**Kick-off: low-cost robot vacuum cleaner**

Several appliance brands want a robot vacuum cleaner to sell under their own names, for flats with hard floors and short-pile rugs. They reopen our price every year and charge us for returns. This is a cheap product, so cost comes before features. Plan for 100,000 a year.

**What it must do**
- The rigid body fits within a 355 mm circle and passes under furniture 85 mm off the floor. It weighs no more than 2 kg.
- It picks up dust and crumbs, also along skirting boards, and holds at least 0.25 litre, or 0.1 kg. Nobody should need a knife to clear hair from the dirt intake.
- It runs for 1.5 hours on a charge at an average of 19 W. The supply is 14.4 V, as in the brands' other machines.
- It travels at 0.25 m/s or faster and crosses 5 mm rug edges.
- It notices furniture by itself, stays off stairs, and stops driving when lifted. One hand-operated switch cuts the battery from every drive.
- It can drag a light, dry dust cloth.

**What it must fit**
- The brands' existing dock gives 19 V, 0.6 A through two upward-sprung contacts, 61 mm apart and 47 mm behind the robot's nose. The robot's own contacts must be dead when it is off the dock.
- The same supply also comes as a cord with a 5.5 × 2.1 mm plug.

**Service**
- The owner empties it without tools and changes the battery with one screwdriver.

**How we make it**
- We are a plastics moulding and assembly shop. Our toolroom builds simple moulds, so every slide needs a good reason. Final assembly is by hand, and we have no plastic-welding equipment.

---

I start with the loads. I plan on 1.6 kg, or 1.7 kg with dust. Energy comes next: 19 W for 1.5 hours is 28.5 Wh. Four 18650 cells of 2.2 Ah give 14.4 × 2.2 = 31.7 Wh, so a bought pack of four will do.

**Dirt without a roller**

A roller brush would lift more from rugs, but it winds up hair and needs another motor, gear train and bearings. I choose a plain suction mouth, about 67 × 12 mm inside, and let two side brushes feed it. Each brush stands 103 mm from the centreline and sweeps a radius of 84 mm. Together they cover 374 mm, wider than the 320 mm body, and leave only the middle 38 mm to the mouth. A rubber lip behind the mouth ends 2 mm above the floor and stops what would slip past.

The bin lies directly behind the mouth, and the fan directly behind the bin. A rear drawer would push the fan aside and put bends in the airway, so the bin lifts out upward under a lid. Its walls lean 3° and wedge it between two foam gaskets, each 4 mm thick and squeezed to 2.8 mm. The foam therefore rubs only over the last 1.2 / tan 3° = 23 mm of the bin's way down. Ahead of the filter there is about 125 × 61 × 43 mm, or 0.32 litre after the rounded corners. The fan is a bought 8.5 W brushless motor with a 44 mm impeller. I estimate 5 to 6 litres a second, or about 7 m/s in the mouth.

**Wheels that must not lift the body**

Fixed wheels would lose grip whenever the belly rides up on something, so each 65 mm wheel hangs on a sprung arm with 12 mm of drop. With the battery far forward, I estimate the centre of mass 55 mm ahead of the axle. The caster trails 150 mm ahead of the axle, so the empty robot puts 15.7 × 55 / 150 = 5.8 N on the caster and 5 N on each wheel.

A 5800 rpm motor through 12:52, 12:52 and 12:42 gears is reduced 65.7 to 1. That gives 88 rpm, or 0.30 m/s. Its 2.5 mN m becomes 0.12 N m after a quarter is lost in the gears, which is 3.8 N at the tyre. A full wheel load of 5.4 N on a 5 mm edge has a lever of 17.3 mm and needs 0.09 N m.

The obvious pivot is the motor's own axis, 48 mm ahead of the axle and 36 mm up. The spring presses the tyre down with 2.5 N, so 2.5 N is left to hold the arm on its upper stop. Thrust would then lift the body at 48 × 2.5 / 36 = 3.3 N, below what the motor gives. I put the pivot 66 mm ahead and only 18.9 mm up. The limit becomes (66 × 2.5 − 44) / 18.9 = 6.4 N, where 44 N mm is the moment of the arm's own weight. With 1 N of initial tension in the spring, only about 4 N would be left, so I order it wound with its turns just apart, which leaves no such tension.

The side brushes use the same first two stages with a 28-tooth output, 43.8 to 1, at about 148 rpm. Three small gear moulds thus serve all four drives. Neighbouring gears alternate between acetal and nylon, which wear better against each other than against themselves. The clusters run on 2 mm steel pins, and the 4 mm wheel axle in two sintered bushes.

At the front, an 18 mm roller trails by 10 mm in a domed acetal body. The dome's front slopes up into its well, so a rug edge slides under it. The roller's pin snaps out for cleaning.

**Finding furniture and stairs**

A scanner turret would have 9 mm left above the 76 mm body and would cost more than the rest of the sensing. I let the robot bump instead. A bumper round the front half slides 3 mm on two sleeves, with a light spring and a lever switch at each side, so it can tell left from right. Infrared sensors behind a window see walls and the dock.

Four cliff sensors look down, two near the nose and one at each side. The front pair sits 28 mm ahead of the trailing roller. With a grip of 0.5, braking is 0.5 × 10 N / 1.6 kg = 3.1 m/s², which takes 15 mm from 0.3 m/s. That leaves 13 mm, or 43 ms, for sensing. A wheel that drops out presses a lift switch, and the drive stops.

**Moulds, boards and plugs**

At 100,000 a year nearly everything structural is moulded ABS with walls of 1.5 to 2 mm and drafted faces. The chassis needs no slide. The top shell has one, for the rear vents and the jack. Snap seats for the lid's and the roller's pins have one rigid lip for the load and one thin leaf that bends. Ten screws in deep wells close the shell from below, so none shows on top. The charging contacts and the scraper plate are stamped, and gaskets are die-cut.

The main board lies above the battery bay with its small sockets along the edges. Many small plugs sit side by side, so most kinds differ in pin count: two for switches, three for cliff sensors, four for brushes and fan, five for charging inlets, six for wheels and front board. The leads of these last two are too short to be swapped. On the four- and five-pin plugs, supply and return lie outermost, where a smaller plug can't bridge them. Clips beside the bin well and on the wheel housings hold the looms. Each charging inlet has its own diode, so the bare pads stay dead. The rocker cuts the battery from every drive.

Wheel arms, brush drives, fan and caster are built first and then go into the chassis, nearly all from above. Board, looms, bumper and top shell follow. Scraper, battery, hatch and brushes go on from below. Later the battery comes out behind two screws, and each brush behind one.

**Check against the brief**

- Body: 320 mm across and 76 mm high. Met.
- Mass: 1.6 kg by estimate. Met, to be weighed.
- Dust: 0.32 litre of room. Met by volume; suction with a nearly full bin is to be tested. The 0.1 kg is allowed for in the wheel loads.
- Run time: 31.7 Wh / 19 W = 1.67 hours with new cells. Met on paper; the 19 W is to be measured. Cells that have lost over a tenth of their capacity fall short, so the brands must say how long a pack has to last, or it needs larger cells.
- Speed: 0.30 m/s at 14.4 V and rated load. Met there. With nearly empty cells, at 12 V, that load leaves less than 0.30 × 12 / 14.4 = 0.25 m/s. A flat floor should ask for much less than that load; the speed there is to be worked out from the motor's curve and tested, and if it is too low, the motor needs a faster winding.
- Rug edges of 5 mm: the torque suffices, but the wheels need a grip of 0.63 and would slip at the 0.5 I count on for braking, so the tyres need a compound that grips better; the caster must slide up, and the brush arms and the rubber lip, which hang lower than 5 mm, must bend. To be tested.
- Pick-up and skirting boards: the reach is there; the cleaning is to be tested.
- Hair: nothing turns in the mouth. Met there, though side brushes and caster still collect some.
- Furniture and stairs: to be tested, above all stairs approached at a slant.
- Lift stop, battery switch, dead contacts: provided for in switches and circuit, to be tested.
- Dock and cord: pads 60.8 mm apart and 47.4 mm behind the nose, and a 5.5 × 2.1 jack. Met for the dock. The jack lies 6 mm inside the top shell, so the grip of the cord's plug must enter the hole. Such grips are commonly 10 to 11 mm thick and would jam in an 11 mm hole, so it is 13 mm wide and leaves them at least 1 mm all round. The brands' plug must still be measured before release.
- Dust cloth: a hook-tape patch under the tail holds it, but 8.5 mm above the floor, so the cloth must hang down to wipe. To be tested.
- Emptying and battery change: lid, bin and bin cover open by hand; two like screws free the battery hatch, and the plug unlatches by thumb. Met.
- Moulds: eight have slides or side pins, for openings, bores and undercuts across the draw. Nothing is welded. Met.
- Cost: not costed. Ninety-two screws are a lot of hand work, and five kinds of piece are handed, so they need tooling for both sides.

Weaker cleaning on rugs and a bumping path that repeats itself stay open until the brands have been asked whether they take them. The housings are not made for someone standing on the robot. Children will try it, and a crushed battery can burn, so before release the structure must be strengthened, and load-tested, to keep a person's weight off the cells. This need is missed. The pack lies against the roof of its bay, and the main board's posts stand on that roof, so a deck that gives way would press on the cells. What has to be worked out is a path for the load from the deck past the bay to the floor, and how far the roof may bend. The model doesn't have this strengthening yet. Still to be proved are the squeeze of the foam, the hold of the filter's catches, and whether the brush screw loosens on the side that turns against it.

design.py (build123d, millimetres) builds the pieces and their assembly, and ends with product, the parts list, where each made piece names the folder of its shop programs. Its other words: bodies: what moves as one, the first standing still; joins: how the copies of a body hold; joints: a tree, each at 0 in the pose drawn; stops: copies that meet at the end of a range; couples: gears, screws, belts and cables; followers: pushed along until they touch; rolls: how it runs on the floor; springs: their two ends; cables: drawn only; order: each copy with the way it comes from, and how far; show: about six seconds of the product at work; along: threaded on before the wire is fixed; limbs: a latch, tab or flap that bends as part of its piece; yearly: how many are made in a year; spec: the ratings, loads, sizes and flows of such a product; drives: what moves each axis; tools: tool points with their payload. Part 1 of 4:

FILE: design.py
"""Robot vacuum cleaner: two sprung drive wheels, a caster, two side brushes and a suction mouth.
It stands on its wheels with its front toward -y."""
import functools
import math

from build123d import *


# ---- Moulding and screws
WALL, THIN = 2.0, 1.5
DRAFT, RIB_DRAFT, PIN_DRAFT, SHUT_DRAFT = 1.0, 0.6, 0.7, 3.0
PILOT, CLEAR, BOSS = 2.3, 3.2, 6.0  # for 2.9 thread-forming screws
SMALL_PILOT, SMALL_CLEAR, SMALL_BOSS = 1.7, 2.4, 4.8  # for 2.2 thread-forming screws
LEAF_T, SADDLE = 1.2, 0.2  # a pin seat's leaf, and how far its rigid half reaches past the pin's axis
SIDES = (-1, 1)

# ---- Body
RADIUS = 160
BELLY, SEAM, SHOULDER, TOP = 10, 25, 70, 76  # heights
FLOOR = BELLY + WALL
FLAT_R, CONE_R, CONE_Z = 130, 154, 17.5
RISER_R, LEDGE_Z, LEDGE_R = 143.2, 19, 152.5
LIP_R = 156.4
NOTCH_IN, NOTCH_OUT = (147.5, -2), (160, 7)  # the slanted gap behind each end of the bumper
FACET_REAR, FACET_FRONT = (136.5, -3), (120, -24)
DECK_R = 151
WELLS = [(75.7, -112), (85.4, -37.8), (143, -4), (78.4, 106.3), (41, 125)]
WELL_D, TOWER_TOP = 8, 62
RING_Y, RING_R, RING_W = 75, 69, 5.5
DISC_Y, DISC_R = 94, 41.7
PATCH_X, PATCH_Y, PATCH_R, PATCH_T = 67.2, 75.6, 123.6, 1.5
ROCKER = (-78.4, 82)
ROCKER_Z = BELLY + 3
PAD, PAD_W, PAD_L, PAD_T = (30.4, -112.6), 11.8, 18, 0.5
PAD_TAB, PAD_FOLD, PAD_CORNER, PAD_Z = 9, 3.5, 1.2, BELLY - 1
PAD_STRAIGHT = FLOOR - PAD_Z + PAD_FOLD + (math.pi * 0.75 - 3) * PAD_T  # a tab's height before it is folded
PAD_BLADE, PAD_SLIT, PAD_POINT = (2.8, 8), 1, 0.6  # a DIN 46244 blade 2.8 x 0.5 between two fingers of the front tab
JACK, JACK_WALL = (-58, 141, 34), 2.4
VENTS, VENT_PITCH, VENT_W, VENT_Z = 15, 5.5, 2.6, (36, 58)

# ---- Battery bay
HATCH_X, HATCH_REAR, HATCH_FRONT, EAR_X, EAR_FRONT = 59.5, -45.6, -95.8, 37.5, -110.2
HATCH_SCREW, HATCH_TAB_X = (48.5, -102.2), 30
BAY_X, BAY_Y, BAY_W, BAY_TOP = 55, -72.8, 39.6, 51
PACK_L, PACK_W = 70, 37.5  # four 18650 cells, two by two

# ---- Mouth and scraper
MOUTH_X, MOUTH_FRONT, MOUTH_REAR = 35, -37.3, -22.9
MOUTH_SEAT, MOUTH_TOP, MOUTH_SCREW = 21, 49, (41.5, -30)
INLET_X, INLET_Z = 28, (31, 43)
SCRAPER = [(40.5, -13), (67.5, -39.4), (56, -39.4), (36, -21.2)]
SCRAPER_SCREWS = [(-57.8, -35.4), (-32.2, -16.8), (0, -16.8), (32.2, -16.8), (57.8, -35.4)]
SCRAPER_Z, SCRAPER_T, BLADE_Z = BELLY - 1.5, 1.0, 2

# ---- Gear trains
PRESSURE_ANGLE, SHIFT, BACKLASH = 20, 0.3, 0.08
FINE, COARSE = 0.5, 0.6
PINION, CLUSTER, WHEEL_GEAR, BRUSH_GEAR = 12, 52, 42, 28
STAGE = FINE * (PINION + CLUSTER) / 2
CASE_R, CASE_SEAM, CASE_DEPTH = 15.6, 8, 16.2
PINION_Z, FIRST_Z, SECOND_Z, OUTPUT_Z, FACE = 1.8, 2.0, 5.5, 9.1, 3
FIRST_L, SECOND_L, OUTPUT_L = 7, 8.9, 5.2
PIN_D, PIN_L, PIN_Z, PIN_BOSS, PIN_SLOT = 2, 16, 0.8, 4.2, 0.15
FIRST_SEAT = 4  # the first pin's boss reaches into its gear
GRIP = 0.02  # of steel pressed into plastic
MOTOR_D, MOTOR_PITCH, MOTOR_NOSE = 24.4, 17, 6.4  # face of the 300 and 370 motor sizes
WHEEL_MOTOR_L, BRUSH_MOTOR_L, FAN_MOTOR_L = 30.8, 18.5, 24

# ---- Wheels and suspension
TYRE_D, TYRE_W, BLOCKS, TREAD, RIM_D = 65, 19, 20, 1.3, 57
TRACK, AXLE_Y = 210, 43.5
OPENING_X, OPENING_Y = (94.3, 116.6, 133.3), (9.6, 17.4, 60.8, 77.3)
PLATEAU_RIM = (3.2, 4.2)
ARM = 2 * STAGE + COARSE * (PINION + WHEEL_GEAR) / 2
ARM_X, MOTOR_Z = 115, 36
ARM_TILT = math.degrees(math.asin((MOTOR_Z - TYRE_D / 2) / ARM))
MOTOR_Y = AXLE_Y - ARM * math.cos(math.radians(ARM_TILT))
PIVOT_Y, PIVOT_Z, DROP = -22.5, 18.9, 10.5  # low and far ahead of the axle, so that the drive's thrust doesn't lever the body up
ARM_SCREWS = [(40, -15.2), (40, 15.2), (24, 15.2), (5, 12.5), (5, -12.5), (-12.5, 0)]
SLEEVE_R, LUG_R, TRUNNION_D, END_PLAY = 14.6, (4.6, 11), 6, 0.4
AXLE_D, AXLE_L, BUSH_D, BUSH_L, BUSH_Z = 4, 34, 7, 3, -6  # ISO 2795 bushes
HUB_SEAT_D = 3.7  # thinner than the axle, so that its knurl passes the bush
HORN_X, HORN_HOOK, HORN_T, HORN_NECK, FINGER_Z = -4, 29, 3, 3.2, -2
KERB, ROOF, EAR_T = 22, 55.5, 2.5
HOUSING_X, HOUSING_Y = (94, 117, 133.6), (-27.5, 62, 79)  # inside faces
HOUSING_EARS = [(86.5, 40, 0), (106, 86.5, -90), (126, -35, 90)]  # each screw, and the way from it to the housing's wall
HOUSING_SCREWS = [ear[:2] for ear in HOUSING_EARS]
WHEEL_SPRING_D, WHEEL_WIRE, WHEEL_COILS, POST_NECK = 7, 0.6, 33, 4.4
SPRING_POST_Y, FENCE_X = 47, 76.2
LIFT_SWITCH = (110.6, 7.3, 60.2)
SWITCH_L, SWITCH_W, SWITCH_T = 19.8, 10.2, 6.4  # subminiature micro switch
SWITCH_HOLES = [(-4.75, 2.2), (4.75, 2.2)]
SWITCH_TAGS = COMMON_TAG, OPEN_TAG, CLOSED_TAG = -8, 0.5, 8  # common at the lever's hinge, then normally open and normally closed
LEVER_AT, LEVER_L, LEVER_W, LEVER_T = (-8, -SWITCH_W / 2 - 0.85), 14.5, 3.6, 0.3
LEVER_FREE, LEVER_SET, LEVER_FLAT = 16, 11, -2.5  # degrees off the case: free, against the bumper, pressed home. It trips at 3.

# ---- Caster
CASTER_Y, CASTER_D, CASTER_WELL, TRAIL, CASTER_TURN = -116.8, 39.6, 42, 10, 15
ROLLER_D, ROLLER_END, ROLLER_L, ROLLER_PIN = 18, 14.6, 18.4, (2.5, 24)
ROLLER_LEAF, ROLLER_ROOT, ROLLER_SLIT = (ROLLER_L / 2, ROLLER_PIN[1] / 2 - 0.5), 4.5, 1.2  # its span along the pin, its root beyond the axis, the slit round it
DOME_R, DOME_X, DOME_Z = 35, 5, 3.2  # its crown lies toward the roller, so that its front slopes up to the belly
CASTER_TOP, CASTER_ROOF, STEM_TOP, STEM_D = 20.6, 30, 41, 4

# ---- Side brushes
BRUSH, BRUSH_TURN = (103, -65), {-1: 24, 1: 31.5}
DISH_R, DISH_Z, HUB_HOLE, HUB_D = 40, 16, 30, 27
BRUSH_ARM_R, BRUSH_ARM_W, TUFT_R, TUFT_SPREAD, STRANDS = 27.5, 6, 84, 15, 7
TUFT_Z, TUFT_SLOPE, TUFT_ROOT = 5.4, 15, (4.2, 1.4, 8)  # free, the tips would lie 10 under the floor
BRUSH_ARM_Z, HUB_RIM_Z, ARM_CANT = 7.6, 11, 14
BRUSH_BASE, SHAFT_D, SQUARE, SQUARE_Z, HUB_TOP = 25, 6.5, 4.5, 11.5, 17
BRUSH_TOP = BRUSH_BASE + CASE_DEPTH
BRUSH_SECOND = (0, -COARSE * (PINION + BRUSH_GEAR) / 2)
BRUSH_FIRST = (-STAGE, BRUSH_SECOND[1])
BRUSH_MOTOR = (BRUSH_FIRST[0] - 0.8 * STAGE, BRUSH_FIRST[1] - 0.6 * STAGE)
BRUSH_SCREWS = [(17, 9), (-19, 11), (-37, -38.6)]
BRUSH_CASE_SCREWS, BRUSH_KEY = [(15.5, -20.5), (-34.5, -5.5)], (3, 2)

# ---- Cliff sensors: x, y, height of the pane, direction
CLIFFS = [(32.6, -134.4, 13.2, 12), (145.5, 15, 15.6, 90)]
CLIFF_L, CLIFF_W, CLIFF_H, CLIFF_SCREW, CLIFF_EYE = 20.6, 6.6, 9, 14.9, 5.3
BAFFLE_T, BAFFLE_Z = 3.6, 1  # an opaque wall of the chassis between emitter and detector, which rises to the board
PANE_WEDGE = 12  # bends the two lines of sight toward each other
CLIFF_SEAT = CLIFF_H + 0.2  # the board clears the window
CLIFF_BOARD = (-11, 18.5, 9, 1.0)  # from, to, width, thickness

# ---- Bumper
BUMPER_Z, BUMPER_END, TRAVEL, RIM_IN = 17, -5, 3, 146.8
RIM_SCREW_R, RIM_SCREW_ANGLES = 154, (13.8, 43.9, 78.8)
SKIDS, SKID = [(62, -137), (141, -49.5)], (10, 11, 3.5)
TAB_Z, GUIDE, SLEEVE_D, REST_ANGLE = 26, (58, -124), 5.4, 66
BUMPER_SPRING, BUMPER_SPRING_L, SPRING_D = (71, -123, 33), 14, 6
BUMP_SWITCH = (92, -110.9, 33.2)
WINDOW_X, WINDOW_Z = 90, (45, 58)
FRONT_BOARD_Y, FRONT_BOARD_W, FRONT_BOARD_Z, FRONT_SCREW = -146, 70, (35, 57), (30, 39)

# ---- Bin, lid and fan
GASKET_T, GASKET_GAP = 4, 2.8
BIN_X, BIN_FRONT, BIN_REAR, BIN_Z, BIN_TOP, BIN_GAP = 63, -20, 60, 19, 64, 2.6
BIN_CORNERS, FUNNEL = (20, 6), 9  # unlike at front and rear, so that bin and cover go in one way round only
BIN_Y = (BIN_FRONT + BIN_REAR) / 2
SEAL_T, RIDGE_W, RIDGE_H = 1.5, 1, 0.5
COVER_Z, HANDLE_Z, HANDLE_R, HANDLE_W, HANDLE_PIN = BIN_TOP + SEAL_T, 69.8, 36, 7, 10
FILTER_Y, FILTER, PLEATS = 42, (104, 32, 10), 48
DETENT_X, DETENT_W, DETENT_T, DETENT_Z = 54.1, 5, 1.45, 34.5
STRAP_L, STRAP_T, BARB, LIP_H, THUMB_W, THUMB_TIP = 41, 1.3, 0.8, 7, 16, (6, -4.4)
LID_X, LID_Y, LID_T, LID_OPEN = 88, (-40, 97), 3, 100
HINGE_X, HINGE_Y, HINGE_D, HINGE_PIN, KNUCKLE_R, MAGNET = 60, 106, 2.5, 20, 3.3, (28, -34.5)
HINGE_LEAF, HINGE_ROOT, HINGE_SLIT = (HINGE_X + 0.6, HINGE_X + HINGE_PIN / 2 - 0.8), 6.5, 1.8  # as at the roller's pin
LID_GRIP = (17, -59, -31, 6)  # half width, front, rear and depth under the lid
LID_Z, HINGE_Z = TOP - LID_T, TOP - KNUCKLE_R
KNUCKLE_REAR = HINGE_Y + math.sqrt(KNUCKLE_R ** 2 - (LID_Z - HINGE_Z) ** 2)
FAN_Y, FAN_Z, VOLUTE_H, IMPELLER_D, BLADES, EYE_D = 85.8, 40, 15.8, 44, 9, 26
FAN_SCREWS = [(-27, 16), (-21.5, -22.5), (27.6, 4)]
FAN_FOOT, FAN_SEAT, IMPELLER_Z = (36, 11.8), 21, 4.2
VOLUTE_BACK, OUTLET_LIP = -7, (30, 12.5)  # the spiral runs on round the motor's front, and its outlet widens to 350 mm2

# ---- Main board
BOARD_X, BOARD_Y, BOARD_W, BOARD_Z, BOARD_T = 60, -74, 64, 58, 1.6
BOARD_TOP = BOARD_Z + BOARD_T
BOARD_SCREWS = [(s * 44, y) for s in SIDES for y in (-58.5, -87.5)]
BUTTON_D, BUTTON_Z, KEY_H, KEY_D = 20, TOP - 4.9, 9, 3.5
BATTERY_SOCKET, ROCKER_SOCKET = (-44, -73), (-33, -56)
POWER_PITCH, POWER_HOLE, POWER_WAFER, POWER_MATED = 3.96, 1.7, 3.2, 16.5  # JST VH
SOCKET_PITCH, SOCKET_SETBACK = 2, 6.25  # JST PH
# Sockets along the board's edges: what they serve, pins, the way their mouth faces, place along that edge
SOCKETS = [("left wheel", 6, 180, -57), ("left lift", 2, 180, -69.5), ("left brush", 4, 180, -80),
           ("right wheel", 6, 0, -57), ("right lift", 2, 0, -69.5), ("right brush", 4, 0, -80),
           ("left bump", 2, 270, -50), ("left front cliff", 3, 270, -34), ("pads", 5, 270, -20),
           ("front board", 6, 270, 6), ("right front cliff", 3, 270, 34), ("right bump", 2, 270, 50),
           ("left side cliff", 3, 90, -45), ("jack", 5, 90, -22), ("fan", 4, 90, 30), ("right side cliff", 3, 90, 45)]
# The pins that carry a core. Brushes, fan and charging inlets are keyed by spare pins, and have supply and return outermost, where no smaller plug bridges them
CORE_PINS = {name: range(1, count + 1) for name, count, _, _ in SOCKETS}
CORE_PINS.update({"left brush": (1, 4), "right brush": (1, 4), "fan": (1, 3, 4), "pads": (1, 5), "jack": (1, 5)})

# ---- Wire clips: where the loom lies, the way it runs, and the size of its seat
WELL_CLIPS = {s: [(72, y, 19, 90, d) for y in (-19, 22, 52)] for s, d in ((-1, 4.4), (1, 2.4))}
WHEEL_CLIP, BUMP_CLIP = (77.5, -28, 30, 90, 3.5), (65.8, -115.5, 42, -35, 2.2)
ROOF_CLIPS = [(103, -19.5, 58, 0, 2.4), (131.5, -6, 58, 90, 2.4), (97, -8, 58, 90, 2.2)]

CUT, KEEP = Mode.SUBTRACT, Mode.INTERSECT


# ---- Sketches and features that the pieces share
def tan(degrees):
    return math.tan(math.radians(degrees))


def polar(r, degrees, at=(0, 0)):
    return at[0] + r * math.cos(math.radians(degrees)), at[1] + r * math.sin(math.radians(degrees))


def turned(point, degrees, at=(0, 0)):
    return polar(point[1], degrees + 90, polar(point[0], degrees, at))


def paired(*points):
    return [(s * p[0], *p[1:]) for s in SIDES for p in points]


def inset(points, by):
    """A closed anticlockwise outline with each side moved inward."""
    out = []
    for a, b, c in zip([points[-1], *points], points, [*points[1:], points[0]]):
        u, v = (Vector(b) - Vector(a)).normalized(), (Vector(c) - Vector(b)).normalized()
        k = by / (1 + u.dot(v))
        out.append((b[0] - k * (u.Y + v.Y), b[1] + k * (u.X + v.X)))
    return out


def poly(points, r=0):
    """A polygon, with one radius for all corners or one for each."""
    with BuildSketch() as s:
        with BuildLine():
            Polyline(*points, close=True)
        make_face()
        radii = r if isinstance(r, list) else [r] * len(points)
        for radius in sorted(set(radii) - {0}):
            corners = [Vector(p) for p, q in zip(points, radii) if q == radius]
            fillet([v for v in s.vertices() if any((Vector(v) - c).length < 1e-4 for c in corners)], radius)
    return s.sketch


def rect(x0, x1, y0, y1, r=0):
    return poly([(x0, y0), (x1, y0), (x1, y1), (x0, y1)], r)


def centred(w, h, r=0, at=(0, 0)):
    return rect(at[0] - w / 2, at[0] + w / 2, at[1] - h / 2, at[1] + h / 2, r)


def discs(d, *places):
    with BuildSketch() as s:
        with Locations(*(places or [(0, 0)])):
            Circle(d / 2)
    return s.sketch


def hull(*circles):
    """The taut outline round circles (x, y, r), given anticlockwise."""
    pairs = list(zip(circles, [*circles[1:], circles[0]]))
    ways = [math.degrees(math.atan2(b[1] - a[1], b[0] - a[0]) - math.acos((a[2] - b[2]) / math.dist(a[:2], b[:2]))) for a, b in pairs]
    with BuildSketch() as s:
        with BuildLine():
            for (a, b), before, way in zip(pairs, [ways[-1], *ways], ways):
                CenterArc(a[:2], a[2], before, (way - before) % 360)
                Line(polar(a[2], way, a), polar(b[2], way, b))
        make_face()
    return s.sketch


def both(sketch):
    """A sketch's faces and their images on the other side of x = 0."""
    return [*sketch.faces(), *sketch.mirror(Plane.YZ).faces()]


def rise(sketch, z0, z1, draft=DRAFT, mode=Mode.ADD, on=Plane.XY):
    """Extrudes a sketch from z0 to z1, up or down; it narrows by the draft as it goes."""
    way = on.z_dir * math.copysign(1, z1 - z0)
    faces = [on.offset(z0) * f for f in (sketch if isinstance(sketch, list) else sketch.faces())]
    extrude([f if f.normal_at().dot(way) > 0 else -f for f in faces], abs(z1 - z0), taper=draft, mode=mode)


def across(sketch, x0, x1, mode=Mode.ADD, draft=0):
    """Extrudes a side view (y, z) along x."""
    rise(sketch, x0, x1, draft, mode, Plane.YZ)


def along(sketch, y0, y1, mode=Mode.ADD, draft=0):
    """Extrudes a front view (x, z) along y."""
    rise(sketch, -y0, -y1, draft, mode, Plane.XZ)


def pegs(places, d, z0, z1, draft=RIB_DRAFT, mode=Mode.ADD):
    """Round bosses that are d across at their free end z1."""
    rise(discs(d + 2 * abs(z1 - z0) * tan(draft), *places), z0, z1, draft, mode)


def pins(places, d, z0, z1, draft=0):
    """Rounds that are d across at z0."""
    rise(discs(d, *places), z0, z1, draft)


def ribs(a, b, top):
    """A rib on the chassis's floor from a to b, and its image on the left."""
    rise(both(hull((*a, 0.95), (*b, 0.95))), BELLY, top, 0.55)


def holes(places, d, z0, z1, draft=0):
    """Holes that are d across at their mouth z0."""
    rise(discs(d, *places), z0, z1, draft, CUT)


def pilots(places, d, z0, z1):
    """Tapered holes for thread-forming screws, d across half way down."""
    holes(places, d + abs(z1 - z0) * tan(PIN_DRAFT), z0, z1, PIN_DRAFT)


def lead_in(places, d, z, way):
    """Chamfers the mouth of a bore that runs up (1) or down (-1) from z."""
    holes(places, d + 0.7, z, z + way * 0.45, 45)


def spin(section, places=((0, 0),), mode=Mode.ADD, r=0):
    """Revolves a section (radius, z) about upright axes."""
    face = (poly(section, r) if isinstance(section, list) else section).face()
    for x, y in places:
        revolve(Pos(x, y) * Plane.XZ.location * face, Axis((x, y, 0), (0, 0, 1)), mode=mode)


def teeth(module, count):
    """Involute teeth with one on +x. Pinions are shifted out and their wheels in."""
    shift, angle = SHIFT if count == PINION else -SHIFT, math.radians(PRESSURE_ANGLE)
    pitch = module * count / 2
    base, tip, root = pitch * math.cos(angle), pitch + module * (0.9 + shift), pitch - module * (1.25 - shift)
    involute = lambda a: math.tan(a) - a
    half = lambda r: math.degrees((math.pi / 2 + 2 * shift * math.tan(angle) - BACKLASH) / count + involute(angle) - involute(math.acos(min(base / r, 1))))
    start, step, edges = max(base, root), 360 / count, []
    flank = [start, (2 * start + tip) / 3, tip]
    for at in (k * step for k in range(count)):
        for s in SIDES:
            edges.append(Edge.make_three_point_arc(*(polar(r, at + s * half(r)) for r in flank)))
            if base > root:
                edges.append(Edge.make_line(polar(root, at + s * half(root)), polar(base, at + s * half(base))))
        edges.append(Edge.make_three_point_arc(*(polar(tip, at + s * half(tip)) for s in (-1, 0, 1))))
        edges.append(Edge.make_three_point_arc(*(polar(root, at + a) for a in (half(root), step / 2, step - half(root)))))
    return Face(Wire(edges))


def on_arm(x, y, drop=0):
    """(y, z) of a point of the wheel arm."""
    return turned((x - PIVOT[0], y - PIVOT[1]), -ARM_TILT - drop, (PIVOT_Y, PIVOT_Z))


def on_cliff(x, cliff):
    return polar(x, cliff[3], cliff)


def on_brush(point):
    return BRUSH[0] + point[0], BRUSH[1] + point[1]


PIVOT = turned((PIVOT_Y - MOTOR_Y, PIVOT_Z - MOTOR_Z), ARM_TILT)  # on the arm
MOTOR_WAY, MOTOR_WAY_Y = 28, (MOTOR_Y + on_arm(0, 0, DROP)[0]) / 2  # where a wheel motor passes its housing's wall
RIM_SCREWS = paired(*(polar(RIM_SCREW_R, a - 90) for a in RIM_SCREW_ANGLES))
BUMP_SCREWS = [(BUMP_SWITCH[0] + x, BUMP_SWITCH[1] + y) for x, y in SWITCH_HOLES]
LIFT_SCREWS = [(LIFT_SWITCH[0] + x, LIFT_SWITCH[1] + y) for x, y in SWITCH_HOLES]
FAN_FEET = paired((FAN_FOOT[0], FAN_Y - FAN_FOOT[1]))


# ---- Chassis
def front_half(grow=0):
    """The plan of what lies ahead of the two slanted gaps."""
    far = Vector(NOTCH_IN) + (Vector(NOTCH_OUT) - Vector(NOTCH_IN)) * 4
    return poly(inset([(far.X, -200), (far.X, far.Y), NOTCH_IN, (-NOTCH_IN[0], NOTCH_IN[1]), (-far.X, far.Y), (-far.X, -200)], -grow))


def dish(off):
    """Section of the hollow that a side brush turns in."""
    edge = [(0, 0), (DISH_R + 1, 0), (DISH_R + 1, BELLY - 1), (DISH_R - 1.4, BELLY + 1.4), (DISH_R - 10, DISH_Z - 1.4), (HUB_HOLE / 2 - 3, DISH_Z), (0, DISH_Z)]
    return poly([(max(r, 0), z) for r, z in inset(edge, -off)], [0, 0, 0, 4 + off, 30 + off, 0, 0])


@functools.cache
def belly(off, top):
    """The chassis as one solid up to top: its outside, or the room that lies off inside it."""
    edge = RADIUS if not off else LIP_R + (WALL - off) / 2
    section = inset([(-10, BELLY), (FLAT_R, BELLY), (CONE_R, CONE_Z), (RADIUS, SEAM - 1), (RADIUS, 90), (-10, 90)], off)
    knee = section[2][1] + (edge - section[2][0]) * (section[3][1] - section[2][1]) / (section[3][0] - section[2][0])
    lean = lambda z0, z1: (z1 - z0) * tan(DRAFT)
    with BuildPart() as nose:  # set back behind the bumper's rim
        spin([(RISER_R - off - lean(0, LEDGE_Z), 0), (RISER_R - off, LEDGE_Z + off), (LEDGE_R - off, LEDGE_Z + off),
              (LEDGE_R - off + lean(LEDGE_Z, top + 1), top + 1), (RADIUS + 10, top + 1), (RADIUS + 10, 0)])
        rise(front_half(off), 0, top + 1, mode=KEEP)
    with BuildPart() as p:
        spin([(0, BELLY + off), section[1], section[2], (edge, knee), (edge + (lean(knee, top) if off else 0), top), (0, top)])
        add(nose.part, mode=CUT)
        holes(RIM_SCREWS, 15 + 2 * off, LEDGE_Z - 1 + off, top + 1, DRAFT)  # scallops for the bumper's bosses
        holes(paired(*((x - 0.5, y + 2.5) for x, y in SKIDS)), 16.6 + 2 * off, 0, LEDGE_Z + off, DRAFT)  # and for its skids
        spin(dish(off), paired(BRUSH), CUT)
        for s in SIDES:  # a facet between each dish and wheel
            rear, front = (Vector(s * x, y) for x, y in (FACET_REAR, FACET_FRONT))
            way = (front - rear).normalized()
            plane = Plane(rear, x_dir=Vector(0, 0, 1).cross(way) * s, z_dir=way * s)
            wedge = poly([(-4, 0), (-4, BELLY - 1 + off), (17, BELLY + 4.2 + off), (30, BELLY + 4.2 + off), (30, 0)])
            rise(wedge, -s * (off + 1), s * ((front - rear).length + 24), 0, CUT, plane)
        flank = 9 * tan(25) - off * 0.65
        for x, y0, y1 in ((OPENING_X[2], 0, OPENING_Y[2]), (OPENING_X[1], 20, OPENING_Y[3])):  # level rims round the wheel openings
            rise(both(rect(OPENING_X[0] - 20, x + PLATEAU_RIM[0] + flank, y0 - flank - 3, y1 + PLATEAU_RIM[1] + flank, 2 + flank)), BELLY + 9 + off, BELLY + off, 25)
    return p.part


def hatch_outline(grow):
    right = [(HATCH_X, HATCH_REAR), (EAR_X, HATCH_FRONT), (EAR_X, EAR_FRONT), (HATCH_X, EAR_FRONT)]
    corners = [*right[1:], right[0], *((-x, y) for x, y in (right[0], *right[:0:-1]))]
    radii = [5 - grow, 7 + grow, 7 + grow, 2 + grow]
    return poly(inset(corners, -grow), radii + radii[::-1])


def scraper_corners(grow=0):
    return inset([*((-x, y) for x, y in SCRAPER), *SCRAPER[::-1]], -grow)


def patch_outline(grow):
    with BuildSketch() as s:
        add(rect(-PATCH_X - grow, PATCH_X + grow, PATCH_Y - grow, RADIUS, 2.5 + grow))
        Circle(PATCH_R + grow * 4, mode=KEEP)
    return s.sketch


def housing_plan(grow):
    (x0, x1, x2), (y0, y1, y2) = HOUSING_X, HOUSING_Y
    return poly(inset([(x0, y0), (x2, y0), (x2, y1), (x1, y1), (x1, y2), (x0, y2)], -grow))


def wheel_opening(grow):
    (x0, x1, x2), (y0, y1, y2, y3) = OPENING_X, OPENING_Y
    corners = [(x0, y0), (x1, y0), (x1, y1), (x2, y1), (x2, y2), (x1, y2), (x1, y3), (x0, y3)]
    return poly(inset(corners, -grow), [0.8, 0.8, 5, 0.8, 0.8, 5, 0.8, 0.8])


def on_pane(cliff, sketch):
    return Pos(cliff[:2]) * Rot(0, 0, cliff[3]) * sketch


def cliff_outline(cliff, grow):
    return on_pane(cliff, centred(CLIFF_L + 2 * grow, CLIFF_W + 2 * grow, 1.2 + grow))


@functools.cache
def cliff_opening(cliff):
    """The window's hole, narrowest at the foot of the wall that crosses it."""
    neck, top = cliff[2] + BAFFLE_Z, cliff[2] + CLIFF_H - 1
    with BuildPart() as p:
        rise(cliff_outline(cliff, 0.15 + (top - neck) * tan(RIB_DRAFT)), top, neck, RIB_DRAFT)
        rise(on_pane(cliff, centred(BAFFLE_T, CLIFF_W + 2)), neck, top + 1, RIB_DRAFT, CUT)
        rise(cliff_outline(cliff, 0.25 + (neck - BELLY) * tan(RIB_DRAFT)), BELLY, neck, RIB_DRAFT)
        rise(on_pane(cliff, centred(1.3, 5.2)), cliff[2] + CLIFF_SEAT + 0.1, top - 1.6, RIB_DRAFT)  # room for the socket's pins
    return p.part


def keyhole(d, throat, reach):
    """Section of a seat that a pin of size d snaps into along -y."""
    with BuildSketch() as s:
        Circle(d / 2)
        add(poly([(-throat / 2, 0), (throat / 2, 0), (throat / 2, d * 0.45), (d * 0.6, reach), (-d * 0.6, reach), (-throat / 2, d * 0.45)]))
    return s.sketch


def slit_plan(d, span, slit, grow=0):
    """The plan of the slits round the leaves of two seats, for pins along x."""
    out = slit + grow
    return both(rect(span[0] - out, span[1] + out, SADDLE - grow, d / 2 + LEAF_T + out, [0.6 + grow, 0.6 + grow, out, out]))


def leaf_hoods(d, span, root, slit, tip):
    """The walls that close the slits from the inside"""
    with BuildPart() as p:
        rise(slit_plan(d, span, slit, LEAF_T), tip, -root - THIN, RIB_DRAFT)
    return p.part


def leaf_slits(d, span, root, slit, tip, mouth):
    """The room that frees one lip of each seat as a leaf. The pin comes in along -z and bends it toward +y"""
    lean = (root + tip) * tan(RIB_DRAFT)
    with BuildPart() as leaves:
        rise(both(rect(span[0] - lean, span[1] + lean, 0, d / 2 + LEAF_T + lean)), -root, tip, RIB_DRAFT)
        rise(both(rect(span[0] - 1, span[1] + 1, -1, d / 2)), 0, -root, RIB_DRAFT, CUT)
    with BuildPart() as p:
        rise(slit_plan(d, span, slit), mouth, -root, RIB_DRAFT)
        add(leaves.part, mode=CUT)
        fillet(p.edges().group_by(Axis.Z)[0], 0.3)
    return p.part


def wire_clip(x, y, z, way, d, foot):
    """A fork that stands on foot; a twisted loom snaps into it from above"""
    reach, spread = d / 2 + 1.4, 2 * (z - foot) * tan(RIB_DRAFT)
    with BuildPart() as p:
        rise(centred(2 + spread, d + 2.8 + spread), foot, z + reach, RIB_DRAFT)
        across(Pos(0, z) * keyhole(d, d - 0.44, reach + 0.1), -3, 3, CUT)
    return Pos(x, y) * Rot(0, 0, way) * p.part


def chassis_fittings():
    """All that stands on the chassis's floor"""
    sx, sy, sz = BUMPER_SPRING
    with BuildPart() as kerb:  # each arm's trunnions lie in two slots, which its housing closes
        rise(housing_plan(WALL + 0.1), BELLY, KERB, RIB_DRAFT)
        rise(housing_plan(0), KERB, BELLY, RIB_DRAFT, CUT)
        rise(centred(WALL, MOTOR_WAY - 0.4, at=(HOUSING_X[0] - WALL / 2, MOTOR_WAY_Y)), KERB, MOTOR_Z - 9.5, RIB_DRAFT)  # keeps dust from under the motor
        across(hull(*((*on_arm(0, 0, drop), MOTOR_D / 2 + 0.5) for drop in (0, DROP))), HOUSING_X[0] - 3, HOUSING_X[0] + 1, CUT)
        across(hull((PIVOT_Y, PIVOT_Z, TRUNNION_D / 2 + 0.1), (PIVOT_Y, KERB + 1, TRUNNION_D / 2 + 0.16)), HOUSING_X[0] - 3, HOUSING_X[2] + 3, CUT)
    with BuildPart() as p:
        add([kerb.part, kerb.part.mirror(Plane.YZ)])
        pegs(paired(*HOUSING_SCREWS), BOSS, BELLY, KERB)
        for x, y, way in HOUSING_EARS:
            ribs((x, y), polar(5.6, way, (x, y)), KERB - 1)
        pegs(paired(*WELLS), WELL_D + 2.4, BELLY, TOWER_TOP)
        pegs(paired(polar(RISER_R - 1.5, math.degrees(math.atan2(WELLS[0][1], WELLS[0][0])))), 5, BELLY, LEDGE_Z + WALL - 0.2)  # webs to the riser
        # Battery bay, with the main board's bosses on its roof
        rise(hatch_outline(WALL + 0.3), BELLY, FLOOR + WALL)
        rise(centred(2 * (BAY_X + WALL), BAY_W + 2 * WALL, 4, (0, BAY_Y)), FLOOR, BAY_TOP + WALL)
        pegs(paired(HATCH_SCREW), 14, FLOOR, FLOOR + 4.4)
        pegs(paired(HATCH_SCREW), BOSS, FLOOR, FLOOR + 11)
        pegs(BOARD_SCREWS, BOSS, BAY_TOP + 1, BOARD_Z)
        pegs([(0, BOARD_Y)], 3, BAY_TOP + 1, BOARD_Z)
        # Caster well
        pegs([(0, CASTER_Y)], CASTER_WELL + 3.2, BELLY, CASTER_ROOF + WALL, DRAFT)
        rise(centred(18, 4, at=(0, BAY_Y - BAY_W / 2 - 3)), BELLY, CASTER_ROOF + 1, RIB_DRAFT)
        pegs([(0, CASTER_Y)], 8, CASTER_ROOF, STEM_TOP)
        # Seats of the brush drives, mouth, scraper, fan and rocker
        pegs(paired(BRUSH), HUB_HOLE + 3.6, BELLY, BRUSH_BASE)
        rise(both(centred(BRUSH_KEY[0] + 0.3, 8, at=on_brush((0, HUB_HOLE / 2)))), BRUSH_BASE, BRUSH_BASE - BRUSH_KEY[1] - 0.2, DRAFT, CUT)
        pegs(paired(*map(on_brush, BRUSH_SCREWS)), BOSS, BELLY, BRUSH_BASE)
        pegs(paired(MOUTH_SCREW), BOSS, BELLY, MOUTH_SEAT)
        pegs(SCRAPER_SCREWS, 4.4, BELLY, FLOOR + 2.5)
        pegs(FAN_FEET, BOSS, BELLY, FAN_SEAT)
        rise(centred(12, 1.7, at=(0, FAN_Y + FAN_MOTOR_L - 5)), BELLY, FAN_Z - MOTOR_D / 2 - 0.1, RIB_DRAFT)  # takes the fan motor's weight in a fall
        rise(centred(21.6, 28, 2, ROCKER), BELLY, ROCKER_Z + 1.6)
        for cliff in CLIFFS:
            rise(both(cliff_outline(cliff, 1.8)), BELLY, cliff[2] + CLIFF_H - 1, RIB_DRAFT)
            rise(both(on_pane(cliff, centred(BAFFLE_T - 0.2, CLIFF_W + 0.4))), cliff[2] + CLIFF_H - 1, cliff[2] + CLIFF_SEAT, 0)
            pegs(paired(on_cliff(CLIFF_SCREW, cliff)), SMALL_BOSS, BELLY, cliff[2] + CLIFF_SEAT)
        # Guides, spring pockets and switch posts of the bumper
        pegs(paired(GUIDE), 7, BELLY, TAB_Z - 0.2)
        ribs(GUIDE, HATCH_SCREW, FLOOR + 10)  # carry a knock on the bumper back into the floor
        rise(both(poly([(sx - 5.3, sy + 2), (sx - 5.3, sy - 5), (sx - 3.2, sy - 5), (sx - 3.2, sy - 0.2), (sx + 3.2, sy - 0.2),
                        (sx + 3.2, sy - 5), (sx + 5.3, sy - 5), (sx + 5.3, sy + 2)])), BELLY, sz + 4.5, 0.55)
        rise(both(rect(sx - 0.9, sx + 0.9, sy - 4.8, sy + 1)), BELLY, sz - SPRING_D / 2 - 0.1, 0.55)
        pegs(paired(*BUMP_SCREWS), SMALL_BOSS, BELLY, BUMP_SWITCH[2] - SWITCH_T / 2)
        # Upright of the charging jack
        rise(rect(JACK[0] - 8, JACK[0] + 8, JACK[1] - JACK_WALL, JACK[1]), BELLY, JACK[2] + 6, 0.55)
        rise([rect(x - 0.9, x + 0.9, JACK[1] - 11, JACK[1] - 1).face() for x in (JACK[0] - 6, JACK[0] + 6)], BELLY, JACK[2] - 9, 0.55)
        # Fences that keep the leads beside the bin well from the wheel motors' magnets
        ribs((FENCE_X, MOTOR_Y - 10), (FENCE_X, MOTOR_Y + 14), MOTOR_Z + 4)
        add([wire_clip(s * x, *clip, BELLY) for s in SIDES for x, *clip in WELL_CLIPS[s]])
        add([wire_clip(s * x, y, z, s * way, d, BELLY) for s in SIDES for x, y, z, way, d in (WHEEL_CLIP, BUMP_CLIP)])
        add(belly(WALL / 2, TOP), mode=KEEP)
    return p.part


@functools.cache
def make_chassis():
    with BuildPart() as lip:
        spin([(LIP_R - 0.5, SEAM - 1), (RADIUS - WALL - 0.25, SEAM - 1), (RADIUS - WALL - 0.35, SEAM + 2), (LIP_R - 0.5, SEAM + 2)])
        rise(rect(-RADIUS, RADIUS, NOTCH_OUT[1] + 4, RADIUS + 1), SEAM - 2, SEAM + 3, 0, KEEP)
    with BuildPart() as ring:
        rise(discs(2 * RING_R + 1, (0, RING_Y)), BELLY + 0.1, BELLY - 0.6, 35)
        holes([(0, RING_Y)], 2 * (RING_R - RING_W) + 0.6, BELLY - 0.7, BELLY + 0.2, 35)
        rise(discs(2 * DISC_R + 0.6, (0, DISC_Y)), BELLY + 0.1, BELLY - 0.4, 35)
        rise(rect(-RADIUS, RADIUS, PATCH_Y - 1, RADIUS), 0, SEAM, 0, CUT)
        rise(patch_outline(1.9), BELLY + 1, BELLY - 0.8, 0)
        rise(rect(-PATCH_X - 0.3, PATCH_X + 0.3, PATCH_Y - 0.3, RADIUS, 2.8), 0, SEAM, 0, CUT)
    with BuildPart() as bay:
        rise(centred(2 * BAY_X, BAY_W, 2, (0, BAY_Y)), FLOOR, BAY_TOP)
        for y in (BAY_Y - BAY_W / 2, BAY_Y + BAY_W / 2):  # ribs that hold the pack
            rise(both(centred(1.9, 16, at=(PACK_L / 2 + 1.2, y))), BAY_TOP, FLOOR + 4, 0.55, CUT)
        pegs(BOARD_SCREWS, 5, BAY_TOP, BAY_TOP - 3, mode=CUT)  # caps keep the screws' tips from the pack and its lead
    with BuildPart() as p:
        add([belly(0, SEAM), lip.part])
        rise(poly(scraper_corners(2.6)), BELLY + 0.1, SCRAPER_Z, 50)
        rise(both(centred(PAD_W, PAD_L - 2.6, PAD_CORNER, PAD)), BELLY, PAD_Z, 0)
        add(ring.part)
        pins([(0, 0)], 7, BELLY, SCRAPER_Z, 5)  # the stub of the sprue
        add(belly(WALL, SEAM + 3), mode=CUT)
        add(chassis_fittings())
        with BuildPart(mode=CUT):
            # Wells of the ten screws that hold the top shell
            pins(paired(*WELLS), WELL_D + 0.1, BELLY - 2, TOWER_TOP - WALL, RIB_DRAFT)
            pins(paired(*WELLS), CLEAR, TOWER_TOP - WALL, TOWER_TOP)
            # Wheel openings
            rise(both(wheel_opening(0.15)), KERB, FLOOR, 0.55)
            rise(both(wheel_opening(0)), BELLY - 1, FLOOR + 0.5, 0)
            bevel = poly([(OPENING_Y[1] - 5.6, FLOOR + 0.5), (OPENING_Y[1] + 0.4, BELLY + 0.9), (OPENING_Y[1] + 0.4, FLOOR + 0.5)])
            for s in SIDES:  # room for the arm when it hangs out
                across(bevel, s * (ARM_X - 0.6), s * (OPENING_X[2] - 1))
            # Hatch seat, battery bay and the slots for the hatch's tabs
            rise(hatch_outline(0.3), BELLY - 0.1, FLOOR, 0)
            add(bay.part)
            pins(paired(HATCH_SCREW), 10.6, FLOOR, FLOOR + 2.4)
            rise(both(rect(HATCH_TAB_X - 5.5, HATCH_TAB_X + 5.5, HATCH_REAR - 4.6, HATCH_REAR + 5)), FLOOR, FLOOR + WALL + 0.5, 0)
            rise(centred(15, 13, 2, BATTERY_SOCKET), BAY_TOP - 0.5, BAY_TOP + WALL + 0.5, 0)
            # Caster well and brush holes
            pins([(0, CASTER_Y)], CASTER_WELL, BELLY - 0.5, CASTER_ROOF, DRAFT)
            pins([(0, CASTER_Y)], STEM_D + 0.2, CASTER_ROOF, STEM_TOP)
            pins(paired(BRUSH), HUB_HOLE, DISH_Z - 1, BRUSH_BASE, RIB_DRAFT)
            # Mouth slot, seat of the scraper's lip, slots for the charging pads
            rise(rect(-MOUTH_X - 0.1, MOUTH_X + 0.1, MOUTH_FRONT - 0.1, MOUTH_REAR + 0.1, 2.6), SCRAPER_Z - 0.5, FLOOR + 0.5, 0)
            rise(rect(-MOUTH_X - 0.3, MOUTH_X + 0.3, MOUTH_REAR - 3, SCRAPER[0][1] - 0.1), SCRAPER_Z - 0.5, SCRAPER_Z + 0.8, 0)
            rise([f for s in SIDES for f in both(centred(PAD_TAB + 0.6, 1.2, at=(PAD[0], PAD[1] + s * (PAD_L / 2 - 0.4))))], BELLY - 0.5, FLOOR + 0.5, 0)
            # Recess and 19 x 13 cut-out of the rocker
            rise(centred(17.6, 24, 0.8, ROCKER), BELLY - 0.1, ROCKER_Z, DRAFT)
            rise(centred(13, 19.2, at=ROCKER), ROCKER_Z - 0.5, ROCKER_Z + 2, 0)
            for cliff in CLIFFS:
                add([cliff_opening(cliff), cliff_opening(cliff).mirror(Plane.YZ)])
                pins(paired(on_cliff(CLIFF_SCREW, cliff)), SMALL_PILOT, cliff[2] + CLIFF_SEAT, cliff[2] + CLIFF_SEAT - 6.2)
            along(hull((JACK[0], JACK[2], 4.1), (JACK[0], JACK[2] + 9, 4.4)), JACK[1] + 1, JACK[1] - 4)
            # The groove round the sprue
            spin([(3.6, BELLY - 0.1), (5.1, BELLY - 0.1), (4.8, BELLY + 0.7), (3.9, BELLY + 0.7)])
            # Pilot holes
            for places, d, z0, z1 in ((paired(*HOUSING_SCREWS), PILOT, KERB, KERB - 7.7), (paired(MOUTH_SCREW), PILOT, MOUTH_SEAT, MOUTH_SEAT - 8.3),
                                      (FAN_FEET, PILOT, FAN_SEAT, FAN_SEAT - 8.3),
                                      (paired(*map(on_brush, BRUSH_SCREWS[:2])), PILOT, BRUSH_BASE, BRUSH_BASE - 7),
                                      (paired(on_brush(BRUSH_SCREWS[2])), PILOT, BRUSH_BASE, FLOOR + 1.5),
                                      (paired(GUIDE), PILOT, TAB_Z, TAB_Z - 11), (paired(HATCH_SCREW), PILOT, FLOOR + 2.4, FLOOR + 11),
                                      (BOARD_SCREWS, PILOT, BOARD_Z, BAY_TOP - 1.6), (SCRAPER_SCREWS, 1.6, SCRAPER_Z, FLOOR + 2.5),
                                      (paired(*BUMP_SCREWS), SMALL_PILOT, BUMP_SWITCH[2] - SWITCH_T / 2, LEDGE_Z + WALL)):
                pins(places, d + 0.08, z0, z1, PIN_DRAFT)
    return p.part


@functools.cache
def make_battery_hatch():
    with BuildPart() as p:
        rise(hatch_outline(0), FLOOR, BELLY, 5)
        pegs(paired(HATCH_SCREW), 10, FLOOR, FLOOR + 2.4, 3)
        rise(both(rect(HATCH_TAB_X - 5, HATCH_TAB_X + 5, HATCH_REAR - 2, HATCH_REAR + 2, 0.5)), FLOOR, FLOOR + THIN, 0)  # tabs
        holes(paired(HATCH_SCREW), 7, BELLY, FLOOR + 0.6, DRAFT)
        holes(paired(HATCH_SCREW), CLEAR, FLOOR, FLOOR + 3)
    return p.part


@functools.cache
def make_battery_pad():
    """Holds the pack against the roof of its bay"""
    with BuildPart() as p:
        rise(centred(PACK_L - 10, 18, 2), 0, 2.2, 0)
    return p.part


@functools.cache
def make_mop_patch():
    with BuildPart() as p:
        rise(patch_outline(0), 0, PATCH_T, 0)
    return p.part


@functools.cache
def make_scraper_plate():
    with BuildPart() as p:
        rise(poly(scraper_corners(), [8, 0.8, 2, 6, 6, 2, 0.8, 8]), 0, SCRAPER_T, 0)
        holes(SCRAPER_SCREWS, 2.4, 0, SCRAPER_T)
        holes(SCRAPER_SCREWS, 3.6, 0, 0.6, 45)
    return p.part


@functools.cache
def make_scraper_lip():
    front, rear = MOUTH_REAR + 0.3, SCRAPER[0][1] - 0.3
    with BuildPart() as p:
        across(poly([(front, SCRAPER_Z + 1), (front + 0.2, BLADE_Z), (front + 1.1, BLADE_Z), (front + 1.3, SCRAPER_Z), (rear, SCRAPER_Z),
                     (rear, SCRAPER_Z + 1)]), -MOUTH_X, MOUTH_X)
        holes(SCRAPER_SCREWS[1:4], 2.4, SCRAPER_Z, SCRAPER_Z + 1)
    return p.part


def charging_pad(folded):
    """A plate on z = 0 with a tab at each end, which is folded over inside the chassis."""
    t, y, grip, (blade, high) = PAD_T, PAD_L / 2, FLOOR - PAD_Z, PAD_BLADE
    if folded:
        leg = [(y, -t), (y, grip + t), (y - PAD_FOLD, grip + t), (y - PAD_FOLD, grip), (y - t, grip), (y - t, 0)]
        radii = [2 * t, 2 * t, 0, 0, t, t]
    else:
        leg, radii = [(y, -t), (y, PAD_STRAIGHT), (y - t, PAD_STRAIGHT), (y - t, 0)], [2 * t, 0, 0, t]
    with BuildPart() as p:
        across(poly(leg + [(-a, b) for a, b in leg[::-1]], radii + radii[::-1]), -PAD_TAB / 2, PAD_TAB / 2)
        rise(centred(PAD_W, PAD_L - 4 * t, PAD_CORNER), -t, 0, 0)
        rise(centred(blade + 2 * PAD_SLIT, PAD_L, at=(0, -y)), grip - 1, grip + high, 0, CUT)
        edge = [(blade / 2, grip - 1), (blade / 2, grip + high - PAD_POINT), (blade / 2 - PAD_POINT, grip + high)]
        along(poly(edge + [(-a, b) for a, b in edge[::-1]]), -y, t - y)
    return p.part


@functools.cache
def make_charging_pad():
    return charging_pad(True)


@functools.cache
def mouth_hood(off):
    """The mouth as one solid, or the airway that lies off inside it."""
    plan = lambda grow: rect(-MOUTH_X - grow, MOUTH_X + grow, MOUTH_FRONT - grow, MOUTH_REAR + grow, 2.5 + grow / 2)
    with BuildSketch() as bend:
        with BuildLine():
            back = TangentArc((MOUTH_FRONT - 0.5 + off, MOUTH_SEAT + 2), (MOUTH_REAR - 7 + off * 0.8, MOUTH_TOP - 3 - off * 0.6), tangent=(0, 1))
            crown = TangentArc(back @ 1, (MOUTH_REAR + 1, MOUTH_TOP - off), tangent=back % 1)
            Polyline(crown @ 1, (MOUTH_REAR + 1, 0), (MOUTH_FRONT - 0.5 + off, 0), back @ 0)
        make_face()
    with BuildPart() as p:
        rise(plan(-off), MOUTH_SEAT, MOUTH_TOP + 2, SHUT_DRAFT)
        across(bend.sketch, -MOUTH_X - 1, MOUTH_X + 1, KEEP)
        if off:
            rise(plan(-off + (MOUTH_SEAT - BELLY + 1.5) * tan(RIB_DRAFT)), BELLY - 1.5, MOUTH_SEAT, RIB_DRAFT)
        else:
            rise(plan(0), MOUTH_SEAT, BELLY - 0.7, RIB_DRAFT)
    return p.part


def inlet(grow=0):
    return rect(-INLET_X - grow, INLET_X + grow, INLET_Z[0] - grow, INLET_Z[1] + grow, 2 + grow)


@functools.cache
def make_suction_mouth():
    with BuildPart() as p:
        add(mouth_hood(0))
        rise(rect(-MOUTH_SCREW[0] - 4.5, MOUTH_SCREW[0] + 4.5, MOUTH_FRONT - 2, MOUTH_REAR - 2.6, 4), MOUTH_SEAT, MOUTH_SEAT + WALL)
        add(mouth_hood(1.4), mode=CUT)
        along(inlet(), MOUTH_REAR + 1, MOUTH_REAR - 4, CUT)
        holes(paired(MOUTH_SCREW), CLEAR, MOUTH_SEAT, MOUTH_SEAT + WALL)
    return p.part


@functools.cache
def make_cliff_window():
    """Two infrared-clear cups, one on each side of the chassis's wall."""
    well = (BAFFLE_T / 2 + 1.2, CLIFF_L / 2 - 1)
    with BuildPart() as wells:
        rise(both(rect(*well, -2.25, 2.25, 0.5)), CLIFF_H, 1, RIB_DRAFT)
        along(poly([(-well[1], 1.6), (-well[1], 0), (well[1], 0), (well[1], 1.6), (0, 1.6 + well[1] * tan(PANE_WEDGE))]), -CLIFF_W, CLIFF_W, CUT)
    with BuildPart() as p:
        rise(both(rect(BAFFLE_T / 2 + 0.1, CLIFF_L / 2, -CLIFF_W / 2, CLIFF_W / 2, [0.3, 1.2, 1.2, 0.3])), CLIFF_H - 1, 0, RIB_DRAFT)
        rise(centred(CLIFF_L + 2, CLIFF_W + 3, 1.5), CLIFF_H - 1, CLIFF_H, 0)
        rise(centred(BAFFLE_T + 0.2, CLIFF_W + 0.8), CLIFF_H - 1, CLIFF_H, 0, CUT)
        add(wells.part, mode=CUT)
        rise(both(rect(well[0] - 0.2, well[1] - 0.4, -1.9, 1.9, 0.4)), 0, 0.6, 10, CUT)
    return p.part

@functools.cache
def make_cliff_board():
    x0, x1, w, t = CLIFF_BOARD
    with BuildPart() as p:
        rise(rect(x0, x1, -w / 2, w / 2, 1), 0, t, 0)
        holes([(CLIFF_SCREW, 0)], SMALL_CLEAR, 0, t)
    return p.part


@functools.cache
def make_main_board():
    with BuildPart() as p:
        rise(centred(2 * BOARD_X, BOARD_W, 3), 0, BOARD_T, 0)
        holes([(x, y - BOARD_Y) for x, y in BOARD_SCREWS], CLEAR, 0, BOARD_T)
        for (x, y), count in ((BATTERY_SOCKET, 3), (ROCKER_SOCKET, 2)):
            holes([(x + (k - (count - 1) / 2) * POWER_PITCH, y - BOARD_Y) for k in range(count)], POWER_HOLE, 0, BOARD_T)
    return p.part


# ---- Bumper
def wall_r(z, off=0):
    """Radius of the side wall, which leans in by its draft."""
    return RADIUS - off - (z - SEAM) * tan(0.7)


def side_wall(z0, z1, outer, inner):
    return [(wall_r(z0, inner), z0), (wall_r(z0, outer), z0), (wall_r(z1, outer), z1), (wall_r(z1, inner), z1)]


def window_outline(grow):
    return rect(-WINDOW_X - grow, WINDOW_X + grow, WINDOW_Z[0] - grow, WINDOW_Z[1] + grow, 4 + grow)


def bumper_face(x, off=WALL):
    """y of the bumper's wall at x."""
    return -math.sqrt((RADIUS - off) ** 2 - x * x)


@functools.cache
def make_bumper():
    sx, sy, sz = BUMPER_SPRING
    tab_top, tip = TAB_Z + WALL, turned((LEVER_L, -LEVER_T / 2), -LEVER_SET, LEVER_AT)
    with BuildPart() as fittings:
        rise([(Pos(at) * Rot(0, 0, math.degrees(math.atan2(at[1], at[0]))) * hull((0, 0, 2.5), (5.5, 0, 1.2))).face() for at in RIM_SCREWS], tab_top,
             BUMPER_Z + THIN, RIB_DRAFT)
        rise(both(hull((GUIDE[0], GUIDE[1] + 0.6, 5.6), (GUIDE[0], -RADIUS, 5.6))), tab_top, TAB_Z, 0)
        rise(both(Rot(0, 0, REST_ANGLE - 90) * rect(LEDGE_R - 3.5, RADIUS, -3, 3, 1)), tab_top, SEAM + 0.2, DRAFT)  # its ends slide on the chassis's wall
        along(both(discs(7.5, (sx, sz))), -RADIUS + 12, sy - BUMPER_SPRING_L, draft=RIB_DRAFT)
        along(both(discs(4.4, (sx, sz))), sy - BUMPER_SPRING_L, sy - BUMPER_SPRING_L + 5, draft=3)
        along(both(centred(4, 4, 0.6, (BUMP_SWITCH[0] - tip[0], BUMP_SWITCH[2]))), -RADIUS + 20, BUMP_SWITCH[1] + tip[1], draft=RIB_DRAFT)
        along(both(discs(5.2, FRONT_SCREW)), -RADIUS, FRONT_BOARD_Y, draft=RIB_DRAFT)
        spin([(0, BUMPER_Z), *side_wall(BUMPER_Z, SHOULDER, WALL / 2, WALL)[1:3], (0, SHOULDER)], mode=KEEP)
    with BuildPart() as p:
        spin([(wall_r(BUMPER_Z, WALL), BUMPER_Z), (wall_r(BUMPER_Z, 0.1), BUMPER_Z), (wall_r(SHOULDER, 0.1), SHOULDER), (DECK_R - 3.5, SHOULDER),
              (DECK_R - 3.5, SHOULDER - 1.6), (wall_r(SHOULDER, WALL), SHOULDER - 2.4)], r=[0, 0, 6, 0, 0, 4])
        across(poly([(BUMPER_END + 0.3, 0), (200, 0), (200, TOP), (BUMPER_END - 1, TOP)]), -200, 200, CUT)
        relief = [(DECK_R - 8, BUMPER_END - 22), (DECK_R - 1.1, BUMPER_END - 8), (DECK_R - 0.8, BUMPER_END + 1), (DECK_R - 8, BUMPER_END + 1)]
        rise(both(poly(relief)), SHOULDER + 0.1, SHOULDER - 3, DRAFT, CUT)  # room to skew when it is hit at one side
        add(fittings.part)
        along(window_outline(0.15), -RADIUS - 1, -100, CUT)
        rise(both(hull((GUIDE[0], GUIDE[1] - 0.3, SLEEVE_D / 2 + 0.3), (GUIDE[0], GUIDE[1] - TRAVEL + 0.3, SLEEVE_D / 2 + 0.3))), TAB_Z - 1, tab_top + 1, 0, CUT)
        pilots(RIM_SCREWS, SMALL_PILOT, BUMPER_Z + THIN, tab_top)
        along(both(discs(2.4, (sx, sz))), sy - BUMPER_SPRING_L + 5, bumper_face(sx) + 0.5, CUT, DRAFT)
        along(both(discs(SMALL_PILOT, FRONT_SCREW)), FRONT_BOARD_Y, FRONT_BOARD_Y - 8.5, CUT)
    return p.part


@functools.cache
def make_bumper_rim():
    z0 = BUMPER_Z - WALL
    with BuildPart() as p:
        spin([(RIM_IN, z0), (RADIUS - 3.2, z0), (RADIUS, BUMPER_Z - 0.9), (RADIUS, BUMPER_Z), (RIM_IN, BUMPER_Z)])
        slant = [(RIM_IN - 3, BUMPER_END - 10.2), (RADIUS + 1, BUMPER_END + 0.6)]
        rise(poly([(RADIUS + 1, -200), *slant[::-1], *((-x, y) for x, y in slant), (-RADIUS - 1, -200)]), z0 - 1, SEAM, 0, KEEP)
        angle = RIM_SCREW_ANGLES[0]
        relief = [polar(r, angle - 90 + a) for r, a in ((RIM_IN - 2, -8), (RIM_IN + 2, -4), (RIM_IN + 2, 4), (RIM_IN - 2, 8))]
        rise(both(poly(relief, [0, 6, 6, 0])), z0 - 1, SEAM, 0, CUT)
        rise([centred(*SKID, at).face() for at in paired(*SKIDS)], BUMPER_Z, z0 - 1.2, 3)
        pegs(RIM_SCREWS, 7, BUMPER_Z, BUMPER_Z + THIN, 0)
        holes(RIM_SCREWS, 4.6, z0 - 1, BUMPER_Z + 0.1)
        holes(RIM_SCREWS, SMALL_CLEAR, BUMPER_Z, BUMPER_Z + THIN)
    return p.part


@functools.cache
def make_bumper_window():
    """An infrared-clear pane with a flange that is glued behind the bumper's wall"""
    z0, z1 = WINDOW_Z[0] - 3, WINDOW_Z[1] + 3
    with BuildPart() as pane:
        spin(side_wall(z0, z1, 0.6, WALL + 0.5))
        along(window_outline(0), -100, -RADIUS - 1, KEEP)
    with BuildPart() as p:
        spin(side_wall(z0, z1, WALL + 0.05, WALL + 1.3))
        along(window_outline(2), -100, -RADIUS - 1, KEEP)
        add(pane.part)
    return p.part


@functools.cache
def make_bumper_sleeve():
    with BuildPart() as p:
        spin([(CLEAR / 2, 0), (SLEEVE_D / 2, 0), (SLEEVE_D / 2, WALL + 0.5), (5, WALL + 0.5), (5, WALL + 1.7), (CLEAR / 2, WALL + 1.7)])
    return p.part


@functools.cache
def make_front_board():
    z0, z1 = FRONT_BOARD_Z
    with BuildPart() as p:
        rise(rect(-FRONT_BOARD_W / 2, FRONT_BOARD_W / 2, 0, z1 - z0, 1.5), 0, 1, 0)
        holes(paired((FRONT_SCREW[0], FRONT_SCREW[1] - z0)), SMALL_CLEAR, 0, 1)
    return p.part


def coil(d, wire, z0, z1):
    """The room that a spring's turns take as fitted"""
    spin(rect(d / 2 - wire, d / 2, z0, z1))


@functools.cache
def make_bumper_spring():
    with BuildPart() as p:
        coil(SPRING_D, 0.6, 0, BUMPER_SPRING_L - 0.2)
    return p.part


# ---- Top shell and lid
def bin_plan(grow, z):
    """The bin's outline at a height; its walls lean out so that it wedges between its two gaskets."""
    g = grow + (z - BIN_Z) * tan(SHUT_DRAFT)
    front, rear = (r + g for r in BIN_CORNERS)
    return rect(-BIN_X - g, BIN_X + g, BIN_FRONT - g, BIN_REAR + g, [front, front, rear, rear])


def bin_block(grow, z0, z1, mode=Mode.ADD):
    rise(bin_plan(grow, z1), z1, z0, SHUT_DRAFT, mode)


def lid_outline(grow):
    return rect(-LID_X - grow, LID_X + grow, LID_Y[0] - grow, LID_Y[1] + grow, 24 + grow)


def hinge_tab(grow, rear, flare):
    """The plan of the lid's tab, which flares into the lid."""
    right = [(HINGE_X + flare, LID_Y[1] - 1), (HINGE_X + flare, LID_Y[1] - 0.5), (HINGE_X, LID_Y[1] - 0.5 + flare), (HINGE_X, rear)]
    return poly(inset([*right, *((-x, y) for x, y in right[::-1])], -grow))


def top_section(off):
    points = [(-10, 0), (wall_r(0), 0), (wall_r(SHOULDER), SHOULDER), (DECK_R, SHOULDER), (DECK_R, SHOULDER + 1.6), (DECK_R - 6, TOP), (-10, TOP)]
    moved = inset(points, off)
    return poly([(0, SEAM - off), (wall_r(SEAM - off, off), SEAM - off), moved[2], (moved[3][0] + 0.1, moved[3][1]), *moved[4:6], (0, TOP - off)],
                [0, 0, 6 - off, 0, 0, 8 - off, 0])


def top_pockets(off, mode=Mode.ADD):
    """What is sunk into the deck, or the walls that lie off round it."""
    up = TOP + 1 if not off else TOP - 1
    rise(lid_outline(0.75 + off), up, LID_Z - 0.2 - off, DRAFT, mode)
    bin_block(BIN_GAP + off, BIN_Z - off, up, mode)
    rise(centred(2 * (BIN_X + 18 + off), STRAP_L + 11 + 2 * off, 6 + off, (0, BIN_Y)), up, BIN_TOP - 8 - off, SHUT_DRAFT, mode)  # room for two fingers
    rise(hinge_tab(0.4 + off, HINGE_Y + KNUCKLE_R * tan(LID_OPEN / 2) - 0.36, 3.9), up, HINGE_Z - KNUCKLE_R - 0.5 - off, DRAFT, mode)  # its rear edge stops the lid
    x, y0, y1, depth = LID_GRIP
    rise(rect(-x - off, x + off, y0 - off, y1 + off, 8 + off), TOP + 0.1 - off / 2, LID_Z - depth - off, 20, mode)  # a fingertip goes under the lid's edge
    rise(discs(9.4 + 2 * off, MAGNET), up, LID_Z - 2.5 - 2.3 * off, DRAFT, mode)


@functools.cache
def open_front():
    """The part of the top shell's wall whose place the bumper takes."""
    with BuildPart() as p:
        rise(front_half(0.3), SEAM - 5, SHOULDER + 0.4, 0.6)
    return p.part


def vent_slots():
    return [centred(VENT_W, VENT_Z[1] - VENT_Z[0], VENT_W / 2 - 0.1, ((k - (VENTS - 1) / 2) * VENT_PITCH, sum(VENT_Z) / 2)).face() for k in range(VENTS)]


def well_notches():
    """The mouth and the fan reach the bin through these."""
    along(poly([(-MOUTH_X - 1.4, BELLY), (MOUTH_X + 1.4, BELLY), (MOUTH_X + 0.6, MOUTH_TOP + 1.5), (-MOUTH_X - 0.6, MOUTH_TOP + 1.5)]), BIN_FRONT - 12, BIN_FRONT - 0.1)
    along(poly([(-22, BELLY), (22, BELLY), (21, FAN_Z + 21), (-21, FAN_Z + 21)]), BIN_REAR + 0.1, BIN_REAR + 12)


def rear_openings():
    return [*vent_slots(), discs(13, (JACK[0], JACK[2])).face()]  # the grip of the cord's plug goes in too
